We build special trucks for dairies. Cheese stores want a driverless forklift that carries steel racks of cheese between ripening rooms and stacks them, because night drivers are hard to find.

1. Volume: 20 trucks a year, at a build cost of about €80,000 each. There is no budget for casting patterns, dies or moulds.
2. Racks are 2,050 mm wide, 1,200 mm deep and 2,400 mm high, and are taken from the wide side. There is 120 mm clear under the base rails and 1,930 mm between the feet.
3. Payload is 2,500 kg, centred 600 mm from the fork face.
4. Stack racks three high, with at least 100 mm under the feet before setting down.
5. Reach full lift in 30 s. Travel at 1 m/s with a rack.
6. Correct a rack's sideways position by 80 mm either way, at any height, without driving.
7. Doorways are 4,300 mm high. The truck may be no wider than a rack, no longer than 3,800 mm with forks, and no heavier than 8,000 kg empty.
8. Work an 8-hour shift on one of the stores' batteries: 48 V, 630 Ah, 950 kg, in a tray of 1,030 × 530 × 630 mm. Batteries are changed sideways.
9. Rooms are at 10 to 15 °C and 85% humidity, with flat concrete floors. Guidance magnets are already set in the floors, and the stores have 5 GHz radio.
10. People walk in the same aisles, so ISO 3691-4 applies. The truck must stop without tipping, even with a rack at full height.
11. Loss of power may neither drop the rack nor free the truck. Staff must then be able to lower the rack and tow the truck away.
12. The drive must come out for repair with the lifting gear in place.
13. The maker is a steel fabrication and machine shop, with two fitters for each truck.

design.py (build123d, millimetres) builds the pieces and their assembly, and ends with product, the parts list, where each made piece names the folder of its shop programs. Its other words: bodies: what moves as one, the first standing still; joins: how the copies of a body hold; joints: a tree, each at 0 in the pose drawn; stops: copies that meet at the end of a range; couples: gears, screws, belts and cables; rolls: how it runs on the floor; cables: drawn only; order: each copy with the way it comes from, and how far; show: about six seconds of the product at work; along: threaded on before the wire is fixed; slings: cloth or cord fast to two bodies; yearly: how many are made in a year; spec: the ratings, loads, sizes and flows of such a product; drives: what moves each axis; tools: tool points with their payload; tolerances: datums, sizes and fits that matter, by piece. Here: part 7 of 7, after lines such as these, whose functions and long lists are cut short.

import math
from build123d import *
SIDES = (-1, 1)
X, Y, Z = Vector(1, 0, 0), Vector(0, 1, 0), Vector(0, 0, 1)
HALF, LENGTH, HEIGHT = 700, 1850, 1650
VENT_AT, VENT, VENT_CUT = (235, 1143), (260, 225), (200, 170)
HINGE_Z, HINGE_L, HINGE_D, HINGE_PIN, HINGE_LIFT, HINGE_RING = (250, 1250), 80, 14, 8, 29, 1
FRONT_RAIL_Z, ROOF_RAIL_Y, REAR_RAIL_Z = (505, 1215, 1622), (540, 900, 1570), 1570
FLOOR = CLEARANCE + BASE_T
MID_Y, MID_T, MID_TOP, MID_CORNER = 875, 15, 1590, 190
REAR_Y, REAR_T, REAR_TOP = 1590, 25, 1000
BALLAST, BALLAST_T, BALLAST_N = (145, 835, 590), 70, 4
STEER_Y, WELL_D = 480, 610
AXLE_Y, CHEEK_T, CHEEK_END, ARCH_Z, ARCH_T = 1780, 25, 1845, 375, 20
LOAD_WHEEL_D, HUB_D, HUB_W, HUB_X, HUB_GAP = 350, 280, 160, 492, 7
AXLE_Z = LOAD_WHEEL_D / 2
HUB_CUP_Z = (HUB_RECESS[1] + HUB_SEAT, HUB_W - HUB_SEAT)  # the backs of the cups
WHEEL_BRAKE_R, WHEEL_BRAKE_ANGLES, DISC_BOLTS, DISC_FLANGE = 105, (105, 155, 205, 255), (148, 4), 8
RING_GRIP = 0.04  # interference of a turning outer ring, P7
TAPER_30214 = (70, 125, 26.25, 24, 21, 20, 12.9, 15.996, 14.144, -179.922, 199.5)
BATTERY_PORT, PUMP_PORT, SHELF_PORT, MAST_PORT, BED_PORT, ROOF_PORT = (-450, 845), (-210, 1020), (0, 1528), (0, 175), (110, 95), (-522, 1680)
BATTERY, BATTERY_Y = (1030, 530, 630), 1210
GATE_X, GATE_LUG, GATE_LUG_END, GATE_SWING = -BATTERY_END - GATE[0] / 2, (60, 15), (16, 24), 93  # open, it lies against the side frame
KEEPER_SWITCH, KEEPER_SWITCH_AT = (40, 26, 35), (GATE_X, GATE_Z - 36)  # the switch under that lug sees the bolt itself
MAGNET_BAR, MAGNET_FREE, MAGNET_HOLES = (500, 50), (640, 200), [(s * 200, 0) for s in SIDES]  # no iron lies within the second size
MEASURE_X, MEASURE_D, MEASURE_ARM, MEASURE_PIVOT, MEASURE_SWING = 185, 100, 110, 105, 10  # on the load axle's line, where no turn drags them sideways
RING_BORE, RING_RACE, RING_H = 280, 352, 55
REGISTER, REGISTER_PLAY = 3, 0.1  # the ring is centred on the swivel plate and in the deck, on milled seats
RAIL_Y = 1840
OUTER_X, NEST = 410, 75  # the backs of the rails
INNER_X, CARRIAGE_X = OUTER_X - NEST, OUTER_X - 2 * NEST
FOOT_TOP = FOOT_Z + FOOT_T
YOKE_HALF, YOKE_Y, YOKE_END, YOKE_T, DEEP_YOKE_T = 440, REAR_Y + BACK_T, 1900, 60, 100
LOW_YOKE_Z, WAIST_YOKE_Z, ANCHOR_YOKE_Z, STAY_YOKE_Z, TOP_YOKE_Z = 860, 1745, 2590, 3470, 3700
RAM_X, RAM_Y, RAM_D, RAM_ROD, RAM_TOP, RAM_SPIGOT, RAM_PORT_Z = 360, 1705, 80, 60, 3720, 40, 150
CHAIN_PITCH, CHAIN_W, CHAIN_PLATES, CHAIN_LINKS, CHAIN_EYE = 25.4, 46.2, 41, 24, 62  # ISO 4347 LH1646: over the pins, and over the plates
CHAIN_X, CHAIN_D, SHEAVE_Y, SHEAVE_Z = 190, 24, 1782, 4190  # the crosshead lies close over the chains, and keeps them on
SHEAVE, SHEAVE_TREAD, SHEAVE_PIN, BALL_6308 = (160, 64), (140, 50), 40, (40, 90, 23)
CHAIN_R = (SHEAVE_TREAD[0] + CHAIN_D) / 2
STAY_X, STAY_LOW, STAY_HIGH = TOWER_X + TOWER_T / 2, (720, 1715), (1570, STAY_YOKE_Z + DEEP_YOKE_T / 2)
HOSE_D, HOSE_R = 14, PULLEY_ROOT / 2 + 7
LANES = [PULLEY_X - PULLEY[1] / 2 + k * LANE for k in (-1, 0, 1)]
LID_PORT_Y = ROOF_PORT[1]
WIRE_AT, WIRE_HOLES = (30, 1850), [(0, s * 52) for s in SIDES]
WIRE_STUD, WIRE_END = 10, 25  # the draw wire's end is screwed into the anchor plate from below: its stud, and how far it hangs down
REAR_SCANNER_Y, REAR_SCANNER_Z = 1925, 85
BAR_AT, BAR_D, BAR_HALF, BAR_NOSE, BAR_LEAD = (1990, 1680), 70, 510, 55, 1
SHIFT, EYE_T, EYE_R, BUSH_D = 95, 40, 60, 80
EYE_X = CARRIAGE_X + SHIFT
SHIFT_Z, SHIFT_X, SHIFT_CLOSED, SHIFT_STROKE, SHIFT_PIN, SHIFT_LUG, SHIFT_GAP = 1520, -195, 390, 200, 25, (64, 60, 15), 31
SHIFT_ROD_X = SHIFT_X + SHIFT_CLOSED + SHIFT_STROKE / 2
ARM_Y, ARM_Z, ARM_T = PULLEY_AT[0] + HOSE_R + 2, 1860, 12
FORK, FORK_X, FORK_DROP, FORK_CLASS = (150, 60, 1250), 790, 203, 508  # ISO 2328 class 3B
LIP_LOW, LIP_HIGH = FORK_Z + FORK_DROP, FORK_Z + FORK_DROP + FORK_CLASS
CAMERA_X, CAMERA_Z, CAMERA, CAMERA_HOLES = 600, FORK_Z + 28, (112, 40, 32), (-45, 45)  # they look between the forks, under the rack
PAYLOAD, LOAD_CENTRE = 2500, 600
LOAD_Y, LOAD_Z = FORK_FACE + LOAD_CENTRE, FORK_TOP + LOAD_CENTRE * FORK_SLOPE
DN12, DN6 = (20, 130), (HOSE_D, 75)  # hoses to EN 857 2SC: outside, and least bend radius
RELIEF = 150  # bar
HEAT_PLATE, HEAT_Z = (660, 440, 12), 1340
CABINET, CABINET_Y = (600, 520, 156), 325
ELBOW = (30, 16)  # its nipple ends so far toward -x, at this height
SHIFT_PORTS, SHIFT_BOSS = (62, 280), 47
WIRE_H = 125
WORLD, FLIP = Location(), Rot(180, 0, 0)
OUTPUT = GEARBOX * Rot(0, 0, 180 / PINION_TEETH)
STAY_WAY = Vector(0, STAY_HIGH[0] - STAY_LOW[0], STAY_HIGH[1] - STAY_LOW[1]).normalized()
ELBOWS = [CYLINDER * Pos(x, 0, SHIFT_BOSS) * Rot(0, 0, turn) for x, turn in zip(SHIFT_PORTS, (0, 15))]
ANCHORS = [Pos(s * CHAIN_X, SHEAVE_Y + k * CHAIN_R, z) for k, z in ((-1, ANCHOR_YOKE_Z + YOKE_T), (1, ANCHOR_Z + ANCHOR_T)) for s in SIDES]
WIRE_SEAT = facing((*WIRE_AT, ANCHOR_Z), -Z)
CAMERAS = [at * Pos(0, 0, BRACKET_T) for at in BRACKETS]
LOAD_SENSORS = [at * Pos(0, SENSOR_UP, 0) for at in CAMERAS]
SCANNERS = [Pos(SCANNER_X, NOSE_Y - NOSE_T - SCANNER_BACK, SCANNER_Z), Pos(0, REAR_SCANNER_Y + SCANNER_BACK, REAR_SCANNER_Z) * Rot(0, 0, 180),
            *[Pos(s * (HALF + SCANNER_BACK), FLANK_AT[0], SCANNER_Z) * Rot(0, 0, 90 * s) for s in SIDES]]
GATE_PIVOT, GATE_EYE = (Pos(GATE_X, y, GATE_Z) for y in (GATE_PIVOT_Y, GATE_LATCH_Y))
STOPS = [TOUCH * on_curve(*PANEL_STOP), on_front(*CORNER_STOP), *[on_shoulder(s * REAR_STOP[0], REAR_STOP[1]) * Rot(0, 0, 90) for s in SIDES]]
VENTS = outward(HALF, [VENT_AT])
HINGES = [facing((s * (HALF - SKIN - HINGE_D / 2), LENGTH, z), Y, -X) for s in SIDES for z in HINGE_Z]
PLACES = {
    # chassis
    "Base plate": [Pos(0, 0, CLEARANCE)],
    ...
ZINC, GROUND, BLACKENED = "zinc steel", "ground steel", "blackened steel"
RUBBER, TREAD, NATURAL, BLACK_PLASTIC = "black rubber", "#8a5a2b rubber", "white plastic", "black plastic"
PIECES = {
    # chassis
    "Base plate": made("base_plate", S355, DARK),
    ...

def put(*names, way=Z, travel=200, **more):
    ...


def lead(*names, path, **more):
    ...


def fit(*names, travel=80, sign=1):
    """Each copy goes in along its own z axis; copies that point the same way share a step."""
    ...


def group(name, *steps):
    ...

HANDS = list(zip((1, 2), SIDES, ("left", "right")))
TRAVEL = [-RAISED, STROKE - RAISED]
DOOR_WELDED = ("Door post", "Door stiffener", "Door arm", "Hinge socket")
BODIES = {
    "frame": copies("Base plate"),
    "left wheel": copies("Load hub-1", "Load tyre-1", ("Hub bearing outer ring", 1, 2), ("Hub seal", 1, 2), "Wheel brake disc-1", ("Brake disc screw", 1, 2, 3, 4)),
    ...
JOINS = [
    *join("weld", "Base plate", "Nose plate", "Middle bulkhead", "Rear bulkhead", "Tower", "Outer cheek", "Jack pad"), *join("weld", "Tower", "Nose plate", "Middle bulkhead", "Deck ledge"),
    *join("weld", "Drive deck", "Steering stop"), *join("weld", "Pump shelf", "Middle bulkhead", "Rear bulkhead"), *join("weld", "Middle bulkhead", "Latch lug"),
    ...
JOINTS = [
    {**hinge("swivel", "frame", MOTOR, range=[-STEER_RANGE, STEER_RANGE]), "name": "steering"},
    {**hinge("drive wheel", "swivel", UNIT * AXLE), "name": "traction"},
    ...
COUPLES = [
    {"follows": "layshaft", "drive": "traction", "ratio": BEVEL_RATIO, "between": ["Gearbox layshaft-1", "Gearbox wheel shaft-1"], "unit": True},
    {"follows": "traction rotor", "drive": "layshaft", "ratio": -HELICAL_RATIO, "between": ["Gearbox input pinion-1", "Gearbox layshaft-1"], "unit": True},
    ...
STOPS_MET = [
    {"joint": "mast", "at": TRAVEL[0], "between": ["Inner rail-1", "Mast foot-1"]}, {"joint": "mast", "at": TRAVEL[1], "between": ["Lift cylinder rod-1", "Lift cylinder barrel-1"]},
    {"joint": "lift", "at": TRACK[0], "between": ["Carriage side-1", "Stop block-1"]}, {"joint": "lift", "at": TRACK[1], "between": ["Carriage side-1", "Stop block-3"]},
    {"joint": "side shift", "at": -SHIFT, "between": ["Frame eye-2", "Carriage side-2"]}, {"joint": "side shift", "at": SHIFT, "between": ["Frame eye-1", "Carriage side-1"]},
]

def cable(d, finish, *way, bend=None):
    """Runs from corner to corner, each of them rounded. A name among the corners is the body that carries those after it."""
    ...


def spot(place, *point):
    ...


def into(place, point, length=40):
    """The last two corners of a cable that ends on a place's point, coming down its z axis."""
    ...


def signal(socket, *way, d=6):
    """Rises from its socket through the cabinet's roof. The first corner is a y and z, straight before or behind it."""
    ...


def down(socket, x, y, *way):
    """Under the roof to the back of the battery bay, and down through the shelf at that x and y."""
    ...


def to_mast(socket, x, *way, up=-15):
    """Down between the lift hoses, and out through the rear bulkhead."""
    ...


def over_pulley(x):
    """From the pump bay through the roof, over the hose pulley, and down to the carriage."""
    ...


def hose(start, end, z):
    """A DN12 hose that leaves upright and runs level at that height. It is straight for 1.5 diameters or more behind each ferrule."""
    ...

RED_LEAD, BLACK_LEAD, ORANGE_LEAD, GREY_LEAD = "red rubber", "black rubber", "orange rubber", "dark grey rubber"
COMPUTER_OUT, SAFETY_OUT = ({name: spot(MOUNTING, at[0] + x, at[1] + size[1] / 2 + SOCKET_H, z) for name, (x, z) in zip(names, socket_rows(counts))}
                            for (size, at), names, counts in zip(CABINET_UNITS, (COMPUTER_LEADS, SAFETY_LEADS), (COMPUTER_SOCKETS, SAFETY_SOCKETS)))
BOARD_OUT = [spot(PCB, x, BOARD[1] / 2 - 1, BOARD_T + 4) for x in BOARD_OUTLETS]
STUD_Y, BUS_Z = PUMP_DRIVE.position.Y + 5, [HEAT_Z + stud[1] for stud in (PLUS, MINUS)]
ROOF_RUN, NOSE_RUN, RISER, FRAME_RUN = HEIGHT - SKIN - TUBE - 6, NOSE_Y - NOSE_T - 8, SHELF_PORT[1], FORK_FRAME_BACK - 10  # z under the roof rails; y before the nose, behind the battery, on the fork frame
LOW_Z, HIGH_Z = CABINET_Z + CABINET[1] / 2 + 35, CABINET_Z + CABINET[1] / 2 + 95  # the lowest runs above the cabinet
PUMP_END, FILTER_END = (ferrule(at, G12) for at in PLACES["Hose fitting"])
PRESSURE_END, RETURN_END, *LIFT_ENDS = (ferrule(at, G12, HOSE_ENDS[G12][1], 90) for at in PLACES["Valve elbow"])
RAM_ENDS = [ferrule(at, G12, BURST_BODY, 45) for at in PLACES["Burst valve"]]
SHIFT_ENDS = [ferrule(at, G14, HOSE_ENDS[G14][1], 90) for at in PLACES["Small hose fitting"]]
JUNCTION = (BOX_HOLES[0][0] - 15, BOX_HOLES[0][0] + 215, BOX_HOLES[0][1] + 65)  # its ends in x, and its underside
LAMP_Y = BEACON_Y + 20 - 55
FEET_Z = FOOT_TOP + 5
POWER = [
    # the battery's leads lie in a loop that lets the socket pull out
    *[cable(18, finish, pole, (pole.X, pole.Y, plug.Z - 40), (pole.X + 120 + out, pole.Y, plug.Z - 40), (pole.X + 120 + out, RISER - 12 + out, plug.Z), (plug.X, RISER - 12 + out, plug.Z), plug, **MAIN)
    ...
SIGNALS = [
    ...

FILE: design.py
    *[signal(SAFETY_OUT[name], (CABINET_Y - 105, z), *into(stop * FLIP, (0, 0, 47), 50)) for name, stop, z in zip(("panel stop", "corner stop"), STOPS, (HIGH_Z + 10, HIGH_Z + 35))],
    *[signal(socket, (VENT_AT[0], LOW_Z + 15), (s * (HALF - 170), VENT_AT[0], LOW_Z + 15), *into(vent * FLIP, (85, -65, 70))) for socket, s, vent in zip(BOARD_OUT[8:], SIDES, VENTS)],

    # with the battery's leads to the gate's switch, and down behind the battery to the magnet bar
    signal(SAFETY_OUT["keeper"], (CABINET_Y + 75, LOW_Z), (BATTERY_PORT[0] + 30, CABINET_Y + 75, LOW_Z), (BATTERY_PORT[0] + 30, STEER_Y + 100, BATTERY_PORT[1] - 24), (BATTERY_PORT[0], STUD_Y, BATTERY_PORT[1] - 24),
           (BATTERY_PORT[0], MID_Y + 22, BATTERY_PORT[1] - 24), (BATTERY_PORT[0], MID_Y + 22, KEEPER_SWITCH_AT[1]), (GATE_X + KEEPER_SWITCH[0] / 2, MID_Y + 22, KEEPER_SWITCH_AT[1])),
    down(COMPUTER_OUT["magnet bar"], BED_PORT[0], RISER + 15, (BED_PORT[0], RISER - 12, BED_PORT[1]), (BED_PORT[0], BATTERY_Y + 130, BED_PORT[1]), (BED_PORT[0], BATTERY_Y + 70, FLOOR - 12),
         (BED_PORT[0], BATTERY_Y + MAGNET_BAR[1] / 2, FLOOR - 12)),
    # and to the mast's foot and the load wheels
    *[to_mast(SAFETY_OUT[f"{hand} brake"], s * 58, (s * 58, YOKE_Y + 22, MAST_PORT[1] + 35), (s * (OUTER_X - 5), YOKE_Y + 22, MAST_PORT[1] + 35), (s * (OUTER_X + 20), AXLE_Y - WHEEL_BRAKE_R, AXLE_Z),
              (s * (HUB_X - HUB_GAP), AXLE_Y - WHEEL_BRAKE_R, AXLE_Z), up=35) for _, s, hand in HANDS],
    *[to_mast(COMPUTER_OUT[f"{hand} wheel"], s * 32, (s * 32, YOKE_Y + 20, MAST_PORT[1] - 30), (x, YOKE_Y + 60, FEET_Z + 8), (x, AXLE_Y - 70, FEET_Z + 8), f"{hand} measuring arm", (x, AXLE_Y - 45, MEASURE_D / 2 + 25),
              (x, AXLE_Y - 19, MEASURE_D / 2 + 11), up=-30) for _, s, hand in HANDS for x in [s * MEASURE_X + 36]],
    to_mast(SAFETY_OUT["height"], WIRE_AT[0] + 15, (WIRE_AT[0] + 15, YOKE_Y + 10, MAST_PORT[1] - 15), (WIRE_AT[0] + 15, YOKE_Y + 60, FEET_Z), (WIRE_AT[0] + 45, AXLE_Y - 20, FEET_Z), (WIRE_AT[0] + 45, WIRE_AT[1], FEET_Z),
            (WIRE_AT[0] + 45, WIRE_AT[1], FOOT_TOP + 31)),
    to_mast(SAFETY_OUT["rear scanner"], -20, (-20, YOKE_Y + 10, MAST_PORT[1] - 15), (-20, YOKE_Y + 60, FEET_Z), (-20, RAIL_Y + 30, FEET_Z), (-20, RAIL_Y + 30, REAR_SCANNER_Z + 160), *into(SCANNERS[1], (20, 35, 135), 25)),
    # the rear buttons and the lamps on the mast
    *[signal(socket, (REAR_Y - 130, ROOF_RUN), (socket.X, REAR_Y - 130, REAR_RAIL_Z - 60), (stop.position.X * 0.95, REAR_Y - 130, REAR_RAIL_Z - 60), (stop.position.X, REAR_Y + 30, REAR_RAIL_Z - 60), *into(stop * FLIP, (0, 0, 47)))
      for (_, _, hand), stop in zip(HANDS, STOPS[2:]) for socket in [SAFETY_OUT[f"{hand} stop"]]],
    signal(BOARD_OUT[4], (REAR_Y - 100, ROOF_RUN), (BOARD_OUT[4].X, REAR_Y - 100, HEAT_Z + 150), (LANES[0] - 22, REAR_Y - 100, HEAT_Z + 150), (LANES[0] - 22, LID_PORT_Y, HEAT_Z + 150),
           (LANES[0] - 22, LID_PORT_Y, HEIGHT + 40), (-YOKE_HALF - 5, LAMP_Y - 10, WAIST_YOKE_Z + 200), (-YOKE_HALF - 5, LAMP_Y - 10, TOP_YOKE_Z - 120), (-YOKE_HALF - 14, LAMP_Y + 55, TOP_YOKE_Z - 60),
           (-YOKE_HALF - 14, LAMP_Y + 55, TOP_YOKE_Z + 4)),
    cable(6, GREY_LEAD, *[(s * (YOKE_HALF + 14), y, TOP_YOKE_Z + YOKE_T / 2) for s in SIDES for y in (LAMP_Y + 29, YOKE_Y - 5)[::-s]]),
    signal(BOARD_OUT[5], (REAR_Y - 88, ROOF_RUN), (BOARD_OUT[5].X, REAR_Y - 88, HEAT_Z + 165), (LANES[0] - 34, REAR_Y - 88, HEAT_Z + 165), (LANES[0] - 34, LID_PORT_Y, HEAT_Z + 165),
           (LANES[0] - 34, LID_PORT_Y, HEIGHT + 40), (-YOKE_HALF - 5, YOKE_Y - 5, WAIST_YOKE_Z + 200), (-YOKE_HALF - 5, YOKE_Y - 5, STAY_YOKE_Z - 40), (YOKE_HALF + 14, YOKE_Y - 5, STAY_YOKE_Z - 40),
           (YOKE_HALF + 14, LAMP_Y + 55, STAY_YOKE_Z - 40), (YOKE_HALF + 14, LAMP_Y + 55, STAY_HIGH[1] - 26)),
    # over the mast to the junction box, and on from there
    signal(COMPUTER_OUT["mast"], (REAR_Y - 160, ROOF_RUN), (COMPUTER_OUT["mast"].X, REAR_Y - 160, HEAT_Z + 120), (LANES[0], REAR_Y - 160, HEAT_Z + 120), (LANES[0], LID_PORT_Y, HEAT_Z + 120), *over_pulley(LANES[0]),
           (LANES[0], ARM_Y, ARM_Z - 40), (LANES[0] - 40, ARM_Y, ARM_Z - 110), (LANES[0] - 40, ARM_Y, JUNCTION[2] - 190), "fork frame", (JUNCTION[0] + 20, FRAME_RUN - 40, JUNCTION[2] - 190), (JUNCTION[0] + 20, FRAME_RUN - 40, JUNCTION[2]), d=10),
    *[cable(6, GREY_LEAD, "fork frame", (start, FRAME_RUN, JUNCTION[2] + 15), (s * (CAMERA_X + 90), FRAME_RUN, JUNCTION[2] + 15), (s * (CAMERA_X + 90), FRAME_RUN, LIP_LOW - 40), *into(camera * FLIP, (0, 0, 0), 50))
      for s, start, camera in zip(SIDES, JUNCTION, CAMERAS)],
    *[cable(5, GREY_LEAD, "fork frame", (start, FRAME_RUN, JUNCTION[2] + 30), (s * (CAMERA_X + 100), FRAME_RUN, JUNCTION[2] + 30), (s * (CAMERA_X + 100), FRAME_RUN, LIP_LOW - 20), *into(sensor * FLIP, (0, 0, 0), 50))
      for s, start, sensor in zip(SIDES, JUNCTION, LOAD_SENSORS)],
    cable(5, GREY_LEAD, "fork frame", (JUNCTION[1], FRAME_RUN - 8, JUNCTION[2] + 45), (EYE_X + 65, FRAME_RUN - 8, JUNCTION[2] + 45), (EYE_X + 65, FRAME_RUN, SHIFT_Z + 60), (EYE_X + 65, BAR_AT[0], SHIFT_Z), (SHIFT_ROD_X + 25, BAR_AT[0], SHIFT_Z)),
]

HOSES = [
    {"d": 34, "finish": RUBBER, "through": [["frame", list(spot(at, 0, 0, 40)), list(-X)] for at in PLACES["Suction fitting"]]},
    hose(PUMP_END, PRESSURE_END, PUMP_END.position.Z + 1.5 * DN12[0] + DN12[1]), hose(RETURN_END, FILTER_END, FILTER_END.position.Z),
    *[hose(start, end, RAM_PORT_Z) for start, end in zip(LIFT_ENDS, RAM_ENDS)],
    *[cable(HOSE_D, RUBBER, port, (port.X, port.Y, z), (x, port.Y, z), (x, LID_PORT_Y, z), *over_pulley(x), (x, ARM_Y, ARM_Z - 30), (x - 22, ARM_Y, ARM_Z - 110), (x - 22, ARM_Y, end.Z + rise), *last, end, bend=DN6[1])
      for start, x, z, elbow, rise, last in ((SHIFT_ENDS[0], LANES[1], HEAT_Z - 20, ELBOWS[0], 0, [(-EYE_X, BAR_AT[0], SHIFT_Z + SHIFT_BOSS + ELBOW[1])]),
                                             (SHIFT_ENDS[1], LANES[2], HEAT_Z + 10, ELBOWS[1], 20, [(-CARRIAGE_X - 60, ARM_Y + 34, SHIFT_Z + SHIFT_BOSS + 20 + ELBOW[1]), spot(ELBOWS[1], -115, 0, ELBOW[1])]))
      for port, end in [(start.position, spot(elbow, -ELBOW[0], 0, ELBOW[1]))]],
]

CHAIN_END = CHAIN_EYE + CHAIN_LINKS * CHAIN_PITCH + CHAIN_D / 2
CABLES = [
    *[cable(CHAIN_D, BLACKENED, spot(fixed, 0, 0, CHAIN_END), "inner mast", *[(fixed.position.X, SHEAVE_Y + s * CHAIN_R, SHEAVE_Z + CHAIN_R) for s in SIDES], "carriage", spot(hanging, 0, 0, CHAIN_END), bend=CHAIN_R)
      for fixed, hanging in zip(ANCHORS, ANCHORS[2:])],
    cable(1.5, "steel", (*WIRE_AT, FOOT_TOP + WIRE_H), "carriage", spot(WIRE_SEAT, 0, 0, WIRE_END)),
    *HOSES, *POWER, *SIGNALS,
]


def load_wheel(k, s, hand):
    inner, outer, out, screws = 2 * k - 1, 2 * k, s * X, range(4 * k - 3, 4 * k + 1)
    bearing = lambda n: (f"Hub bearing outer ring-{n}", f"Hub bearing inner ring-{n}")
    return [*group(f"{hand} wheel", put(f"Load hub-{k}"), put(f"Load tyre-{k}", way=out), put(*bearing(inner), way=-out), put(f"Bearing sleeve-{k}", way=out), put(*bearing(outer), way=out),
                   put(f"Hub seal-{inner}", way=-out), put(f"Hub seal-{outer}", way=out), put(f"Wheel brake-{k}", f"Wheel brake disc-{k}", way=-out), fit(("Brake disc screw", *screws)),
                   put(f"Axle spacer-{k}", way=-out)),
            *put(f"@{hand} wheel", way=Y, travel=400), *put(f"Load axle-{k}", way=out, travel=300), *fit(f"Axle set screw-{k}"), *fit(f"Axle nut-{k}"), *fit(("Wheel brake screw", *screws))]


def rollers(*numbers):
    steps = []
    for half in (numbers[:len(numbers) // 2], numbers[len(numbers) // 2:]):
        steps += fit(("Plug shim", *half)) + fit(("Thrust plug", *half)) + fit(("Mast roller inner ring", *half), ("Mast roller", *half)) + fit(("Roller circlip", *half))
    return steps


def sheave(k, s, hand):
    bearing = lambda n: (f"Sheave bearing outer ring-{n}", f"Sheave bearing inner ring-{n}")
    return [*group(f"{hand} sheave", put(f"Chain sheave-{k}"), put(*bearing(2 * k - 1), way=-s * X), put(*bearing(2 * k), way=s * X)),
            *put(f"@{hand} sheave", way=Y, travel=300), *put(("Sheave shim", 2 * k - 1, 2 * k), way=Y, travel=300), *put(f"Sheave pin-{k}", way=-s * X, travel=120), *fit(f"Sheave circlip-{k}", travel=20),
            *lead(("Sheave set screw", 2 * k - 1, 2 * k), path=[Y * 200])]


def stay(k, s, hand):
    low, high = 2 * k - 1, 2 * k
    end = lambda n: group(f"stay fork {n}", put(f"Stay fork-{n}"), fit(f"Stay nut-{n}", sign=-1))
    return [*group(f"{hand} stay", put(f"Stay tube-{k}"), fit(("Stay plug", low, high)), end(low), put(f"@stay fork {low}", way=-STAY_WAY), end(high), put(f"@stay fork {high}", way=STAY_WAY)),
            *put(f"@{hand} stay", way=X.cross(STAY_WAY), travel=600), *fit(("Stay pin", low, high)), *fit(("Stay circlip", low, high), travel=20)]


def stop_button(k):
    return fit(f"Emergency stop button-{k}", f"Emergency stop head-{k}") + fit(f"Emergency stop contacts-{k}", sign=-1)


def door(k, s, hand):
    """It is hung open and swung shut; its tongue and strap are reached from above, before the roof is on."""
    both, swung = (2 * k - 1, 2 * k), {"turn": {"at": list(HINGES[2 * k - 1].position + Y * HINGE_D / 2), "axis": list(s * Z), "angle": 90}}
    return [*group(f"{hand} door", put(f"Battery door-{k}"), *[put((name, *both), way=-s * X) for name in DOOR_WELDED], fit(f"Door lock-{k}", f"Door lock handle-{k}"), fit(f"Panel nut-{k + 1}")),
            *lead(("Hinge ring", *both), path=[Z * 42, X * s * 300]), *lead(f"@{hand} door", path=[Z * 42, X * s * 300], **swung), *fit(f"Door plug-{k}"),
            *[step for name in (f"Lock tongue-{k}", f"Tongue screw-{k}") for step in lead(name, path=[X * -s * 28, Z * 800])],
            *lead(f"Door check-{k}", path=[Z * -10, X * -s * 45, Y * 60, Z * 200]), *lead(f"Check screw-{k}", f"Check bolt-{k}", path=[Z * -50, X * -s * 45, Y * 60, Z * 250]),
            *lead(f"Check nut-{k}", path=[Z * 8.5, X * -s * 45, Z * 150])]


def each(steps):
    return [step for hand in HANDS for step in steps(*hand)]


ORDER = [
    # the chassis, its ballast and load wheels
    *put("Jack pad"), *put("Base plate"), *put("Nose plate", "Middle bulkhead", "Rear bulkhead"), *put("Tower", travel=1800), *put("Deck ledge", travel=1300), *put("Pump shelf", travel=800),
    *put("Pivot lug", "Latch lug", way=-X), *put("Inner cheek", "Outer cheek", way=Y), *put("Wheel arch"), *fit("Mast dowel"), *fit("Battery grommet", "Pump grommet", "Shelf grommet", "Mast grommet", "Tower grommet"),
    *[step for k in range(1, 2 * BALLAST_N + 1) for step in put(f"Ballast plate-{k}", way=X * SIDES[1 - k % 2], travel=400)], *fit("Ballast bolt", travel=400),
    *each(load_wheel),
    # the whole drive is built aside on its deck, where both meshes can be gauged, and the cabinet beside it
    *group("drive module",
           put("Drive deck"), put("Steering stop", way=-Z),
           group("drive unit", put("Swivel plate"), put("Slewing ring gear", "Slewing ring inner ring"), fit("Ring gear screw"),
                 put("Gearbox housing", "Gearbox wheel shaft", "Gearbox layshaft", "Gearbox input pinion", "Gearbox taper bearing outer ring", "Gearbox taper bearing inner ring", "Gearbox lip seal", way=-Z),
                 put("Traction motor stator", "Traction motor rotor"), fit("Motor screw", travel=400), put("Brake magnet", "Brake disc"), fit("Brake screw", travel=150),
                 put("Traction encoder", "Traction encoder hub"), fit("Traction encoder screw"), put("Drive wheel centre", "Drive tyre", way=-X, travel=400), fit("Wheel bolt")),
           put("@drive unit", way=-Z, travel=600), fit("Deck screw"),
           group("steering encoder", put("Encoder cup"), put("Steering encoder", "Steering encoder shaft"), fit("Steering encoder screw"),
                 group("encoder pinion", put("Encoder pinion"), fit("Encoder set screw", travel=50)), put("@encoder pinion", way=-Z)),
           put("@steering encoder"), fit("Encoder cup screw"),
           group("steering drive", put("Steering gearbox", "Steering gearbox output", "Steering gearbox input"), put("Pinion key", way=Plane(OUTPUT).x_dir, travel=30), put("Steering pinion", way=-Z),
                 fit("Pinion washer"), fit("Pinion screw, thread lock")),
           put("@steering drive", travel=600), fit("Steering gearbox screw", travel=400), put("Steering motor stator", "Steering motor rotor", travel=400), fit("Steering motor screw", travel=400),
           fit(("Rubber mount", 5, 6, 7, 8)), group("cabinet", put("Cabinet"), put("Cabinet side", way=-Y), fit("Pillar stud")), put("@cabinet", travel=600), fit("Cabinet screw"), fit("Cable entry"),
           group("controls", put("Mounting plate"), fit("Vehicle computer", "Safety controller", "Network switch", "Gyro", "Cabinet heater"), fit("Cabinet unit screw"),
                 fit("Board standoff"), fit("Driver board"), fit("Board screw")),
           put("@controls", way=-Y, travel=400), fit("Lid pillar"),
           group("cabinet lid", put("Cabinet lid"), fit("Cabinet gasket")), put("@cabinet lid", way=-Y), fit("Lid screw")),
    # the battery bay
    *group("magnet sensor", put("Magnet sensor bar"), put("Magnet carrier"), fit(("Carrier screw", 1, 2))), *lead("@magnet sensor", path=[Z * 100, X * -1200]), *fit(("Carrier screw", 3, 4, 5, 6)),
    *group("roller bed", put("Bed rail-1"), put("Battery roller", way=Y), put("Bed rail-2", way=Y), fit("Roller screw"), fit("Bed grommet")), *lead("@roller bed", path=[Z * 100, X * -1400]), *fit("Bed screw"),
    *put("Battery keeper"), *fit("Keeper screw"), *fit("Battery buffer"), *put("Battery guide"), *fit("Guide screw"), *fit("Keeper switch"), *fit("Keeper switch screw"), *fit("Battery plug", sign=-1), *fit("Plug screw", travel=120),
    # the mast is built aside
    *group("mast",
           put("Mast foot"), put("Outer rail", "Mast back", "Scanner plate"), put("Low yoke", travel=3100), put("Waist yoke", "Anchor yoke", "Stay yoke", "Top yoke", way=-Y, travel=400),
           put("Stay lug", way=-Y), put("Mast hose arm", way=-X),
           put("Draw wire encoder"), fit("Wire encoder screw"), put("Safety scanner-2", "Safety scanner window-2", way=Y), fit(("Scanner screw", 5, 6, 7, 8)),
           lead("Ram strap-1", path=[X * 200, Z * 60]), lead("Ram strap-2", path=[X * -200, Z * 60]), fit("Strap screw", travel=60),
           put("Lift cylinder barrel", "Lift cylinder rod", travel=3800), fit("Ram set screw"), fit("Burst valve"),
           put("Measuring bracket", "Measuring arm with encoder", "Measuring wheel"), fit("Measuring bracket screw"),
           fit("Warning lamp", "Blue spot lamp"), fit("Lamp screw"), put("Hose clamp-1", way=-Y), fit(("Hose clamp screw", 1, 2)),
           group("inner mast",
                 put("Inner rail"), put("Inner tie", "Stop tie", way=-Y), group("crosshead", put("Crosshead"), put("Sheave hanger", way=-Z)), put("@crosshead", travel=400), put("Pulley hanger", way=Y, travel=300), fit(("Roller stub", 1, 2, 3, 4)),
                 rollers(1, 2, 3, 4), each(sheave), fit("Hose pulley"), fit("Pulley bolt", travel=120), put(("Stop block", 3, 4), way=Y), fit(("Stop block screw", 5, 6, 7, 8)),
                 group("carriage",
                       put("Carriage side"), put("Carriage tie", "Anchor plate", way=Y), put("Thrust beam", way=Y), put(("Cylinder lug", 1, 2), way=Y), put("Carriage hose arm", way=-X),
                       fit(("Roller stub", 5, 6, 7, 8, 9, 10)), rollers(5, 6, 7, 8, 9, 10), fit("Wear pad"), fit("Pad screw, thread lock"), fit("Pad grease nipple"), put("Hose clamp-2", way=-Y), fit(("Hose clamp screw", 3, 4)),
                       group("carriage chains", put("Chain anchor-3", "Leaf chain-3"), put("Anchor lock nut-3", way=-Z)), put("@carriage chains", travel=600), fit("Anchor nut-3"),
                       group("second chain", put("Chain anchor-4", "Leaf chain-4"), put("Anchor lock nut-4", way=-Z)), put("@second chain", travel=600), fit("Anchor nut-4"),
                       group("shift cylinder", put("Shift cylinder barrel", "Shift cylinder rod"), fit("Hose elbow")), put("@shift cylinder", way=Y),
                       group("fork frame", put("Fork frame"), put("Frame eye", "Hook block", ("Cylinder lug", 3, 4), way=-Y), fit("Eye bush"), fit("Grease nipple"),
                             fit("Camera bracket"), fit("Bracket screw"), fit("Junction box", "Load sensor", "Depth camera"), fit("Carriage unit screw"), fit("Camera screw")),
                       put("@fork frame", way=Y, travel=300), fit("Cylinder pin"), fit("Cylinder circlip", travel=20), put("Guide bar", way=X, travel=1400), fit("Bar set screw"),
                       fit("Hook plate"), fit("Hook screw")),
                 put("@carriage", way=-Z, travel=1700), put(("Stop block", 1, 2), way=Y), fit(("Stop block screw", 1, 2, 3, 4))),
           put("@inner mast", travel=3900), fit("Rod bolt", travel=100),
           group("left chain", put("Chain anchor-1", "Leaf chain-1"), put("Anchor lock nut-1", way=-Z)), lead("@left chain", path=[Z * 110, Y * -300]), fit("Anchor nut-1"),
           group("right chain", put("Chain anchor-2", "Leaf chain-2"), put("Anchor lock nut-2", way=-Z)), lead("@right chain", path=[Z * 110, Y * -300]), fit("Anchor nut-2"), fit("Wire end")),
    # electrics on the walls, and the hydraulic unit
    *fit("Main contactor", "Main fuse", "Control fuse", "DC converter", "Sounder", "Backup supply", "Brake release"), *fit("Wall unit screw"),
    *put("Safety scanner-1", "Safety scanner window-1", way=-Y), *fit(("Scanner screw", 1, 2, 3, 4)),
    *group("tank", put("Tank body"), put("Tank baffle", way=Y, travel=300), put("Tank end-1", way=-Y), put("Tank end-2", way=Y), fit("Tank boss", "Gauge boss", "Hatch ring"),
           fit("Hatch gasket"), fit("Hatch cover"), fit("Hatch screw"), fit("Drain plug", "Level gauge"), fit("Level gauge bolt"), fit("Return filter", "Breather", travel=300), fit("Hose fitting-2", "Suction fitting-1")),
    *put("@tank", travel=800), *fit("Tank screw"), *fit(("Rubber mount", 1, 2, 3, 4)),
    *group("pump", put("Pump motor"), fit("Gear pump"), fit("Pump screw", travel=150), fit("Hose fitting-1", "Suction fitting-2")), *put("@pump", travel=800), *fit("Pump motor screw"),
    *group("valves", put("Valve bank"), fit("Valve elbow", "Small hose fitting"), fit("Valve coil", "Hand lowering knob", "Pressure transducer")), *put("@valves", travel=800), *fit("Valve bank screw", travel=150),
    *fit("Towing eye"),
    # the cover frame; the drive goes in through its top, as it comes out for service
    *group("cover frame", put("Left side frame"), put("Cross rail", ("Rear stub", 1, 2, 3), way=X), put("Right side frame", way=X), put(("Rear stub", 4, 5, 6), way=-X, travel=100), put("Hinge pin", way=Y),
           put("Check lug-1", "Rail cleat-1", "Flank plate-1", way=X), put("Check lug-2", "Rail cleat-2", "Flank plate-2", way=-X)),
    *put("@cover frame", travel=1800), *put("Frame shim", way=-Y, travel=40), *fit("Frame screw"), *put("Rear wall", way=Y), *fit("Rear wall screw"),
    *put("@drive module", travel=1800), *fit("Deck bolt"),
    *group("inverters", put("Heat plate"), fit("Inverter", "Steering inverter"), fit("Inverter screw")), *lead("@inverters", path=[Y * -30, Z * 700]), *lead("Heat plate screw", path=[Y * -110, Z * 700]),
    *put("Roof rail"), *fit("Roof rail screw"),
    *group("left rear cover", put("Left rear cover"), stop_button(3)), *group("right rear cover", put("Right rear cover"), stop_button(4)),
    *[step for _, s, hand in HANDS for step in lead(f"@{hand} rear cover", path=[X * -10 * s, Y * 400])], *fit("Rear cover screw"),
    # the battery and the doors
    *put("Battery tray", "Battery cells", way=-X, travel=1400), *put("Battery socket", way=Y, travel=70),
    *lead("Battery gate", path=[Z * 10, X * -300], turn={"at": list(GATE_PIVOT.position), "axis": list(-Z), "angle": 60}), *lead("Gate screw", path=[Z * 50, X * -300]),
    *lead("Gate latch", "Gate latch bolt", path=[Z * 70, Y * 40, X * -300]),
    *[step for k, s, _ in HANDS for step in lead(f"Lock keeper-{k}", path=[Z * 10, X * s * 200])], *fit("Lock keeper screw"), *each(door),
    # the roofs and the mast
    *group("roof", put("Roof"), fit("Roof grommet")), *put("@roof", travel=300),
    *group("front roof", put("Front roof"), fit("Aerial"), fit("Panel nut-1")), *lead("@front roof", path=[Z * 20, Y * -900]), *fit("Roof screw"),
    *put("@mast", way=Y, travel=600), *fit("Mast bolt"), *each(stay),
    *put("Fork-1", way=-X, travel=300), *put("Fork-2", way=X, travel=300), *fit("Fork lock screw"),
    # the covers
    *group("skirt", put("Skirt"), fit("Sounder grille"), fit("Grille screw"), fit("Grille nut")), *put("@skirt", way=-Y, travel=300), *fit("Skirt screw"), *put("Contact strip", way=-Y), *fit("Strip screw"),
    *fit("Side contact strip"), *fit("Side strip screw"),
    *group("left corner", put("Corner side-1"), put("Left corner front", way=-Y), fit("Signal lamp", "Signal lamp lens"), fit("Signal lamp screw")), *put("@left corner", way=(-X - Y).normalized()),
    *group("right corner", put("Corner side-2"), put("Right corner front", way=-Y), stop_button(2)), *put("@right corner", way=(X - Y).normalized()),
    *fit("Corner screw"), *fit("Filter fan", travel=150), *fit("Fan screw"),
    *group("front panel", put("Front panel"), fit("Touch panel", "Touch screen", "Start button", travel=150), fit("Touch panel screw"), stop_button(1),
           fit("Key switch", "Pendant socket"), fit("Key switch contacts", sign=-1), fit("Panel nut-4")),
    *put("@front panel", way=-Y, travel=300), *fit("Front panel screw"),
    *put("Side cover-1", way=-X), *put("Side cover-2", way=X), *fit("Side cover screw"),
    *put("Safety scanner-3", "Safety scanner window-3", way=-X), *put("Safety scanner-4", "Safety scanner window-4", way=X), *fit(("Scanner screw", *range(9, 17))),
    *put("Cheese rack", "Rack shelf", "Cheeses", travel=300),
]

product = {
    "name": "Driverless forklift for cheese racks",
    "yearly": 20,
    "pieces": PIECES,
    "bodies": BODIES,
    "joins": JOINS,
    "joints": JOINTS,
    "couples": COUPLES,
    "stops": STOPS_MET,
    "slings": [[f"Door check-{k}", "frame", f"{hand} door"] for k, _, hand in HANDS],
    "drives": [
        {"joint": "steering", "by": ["Steering motor stator-1", "Steering motor rotor-1"], "rated": 900, "peak": 1500, "speed": 45},
        {"joint": "traction", "by": ["Traction motor stator-1", "Traction motor rotor-1"], "rated": 920, "peak": 2200, "speed": 344, "brake": True},
        {"joint": "mast", "by": ["Lift cylinder barrel-1", "Lift cylinder rod-1"], "rated": 76000, "peak": 84000, "speed": 100, "brake": True},  # both rams, at 135 bar and at the relief; the brake is the seated valves
        {"joint": "side shift", "by": ["Shift cylinder barrel-1", "Shift cylinder rod-1"], "rated": 25000, "peak": 31000, "speed": 30},  # pulling, at 120 bar and at the relief
    ],
    "tools": [{"on": "Fork-1", "at": [0, LOAD_Y, LOAD_Z], "payload_kg": PAYLOAD}],
    "rolls": {"along": [0, -1, 0], "driven_by": "traction",
              "wheels": [["traction", "Drive tyre-1"], *[[f"{hand} wheel", f"Load tyre-{k}"] for k, _, hand in HANDS], *[[f"{hand} measuring wheel", f"Measuring wheel-{k}"] for k, _, hand in HANDS]]},
    "cables": CABLES,
    "order": ORDER,
    "show": [
        {"move": {"mast": TRAVEL[0] + 100}, "seconds": 1}, {"move": {"traction": -360}, "seconds": 1.2}, {"move": {"steering": 60}, "seconds": 0.5}, {"move": {"steering": 0}, "seconds": 0.5},
        {"move": {"mast": TRAVEL[1] - 50}, "seconds": 2}, {"move": {"side shift": 80}, "seconds": 0.6}, {"move": {"mast": TRAVEL[1] - 100, "side shift": 0}, "seconds": 0.6},
    ],
    "spec": {
        "grams": 6400000, "volts": 48, "watts": 3000, "run_hours": 8, "hot": {"Cabinet heater-1": 60},
        "loads": [{"on": f"Fork-{k}", "newtons": PAYLOAD * 9.81 / 2, "way": list(-Z), "at": [s * FORK_X, LOAD_Y, LOAD_Z]} for k, s, _ in HANDS],
        "flows": [{"of": "oil", "bar": RELIEF, "in": list(spot(LIFT_ENDS[0], 0, 0, -2)), "out": list(spot(LIFT_ENDS[1], 0, 0, -2)), "bore": 8}],  # from ram to ram; the valves shut all other ways at rest
    },
    "tolerances": {
        "Load hub": {"general": "ISO 2768-mK", "features": [{"at": [0, 0, z], "d": TAPER_30214[1] - RING_GRIP, "size": "JS7", "ra": 1.6} for z in (HUB_CUP_Z[0] - TAPER_30214[4] / 2, HUB_CUP_Z[1] + TAPER_30214[4] / 2)]},
        "Chain sheave": {"general": "ISO 2768-mK", "features": [{"at": [0, 0, s * (SHEAVE[1] - BALL_6308[2]) / 2], "d": BALL_6308[1] - RING_GRIP, "size": "JS7", "ra": 1.6} for s in SIDES]},
        "Eye bush": {"general": "ISO 2768-mK", "features": [{"at": [BUSH_D / 2, 0, EYE_T / 2], "size": "js6"}]},
        "Drive deck": {"general": "ISO 2768-mK", "features": [{"at": [0, STEER_Y, REGISTER / 2], "d": RING_RACE + REGISTER_PLAY, "size": "H8"}]},
    },
}
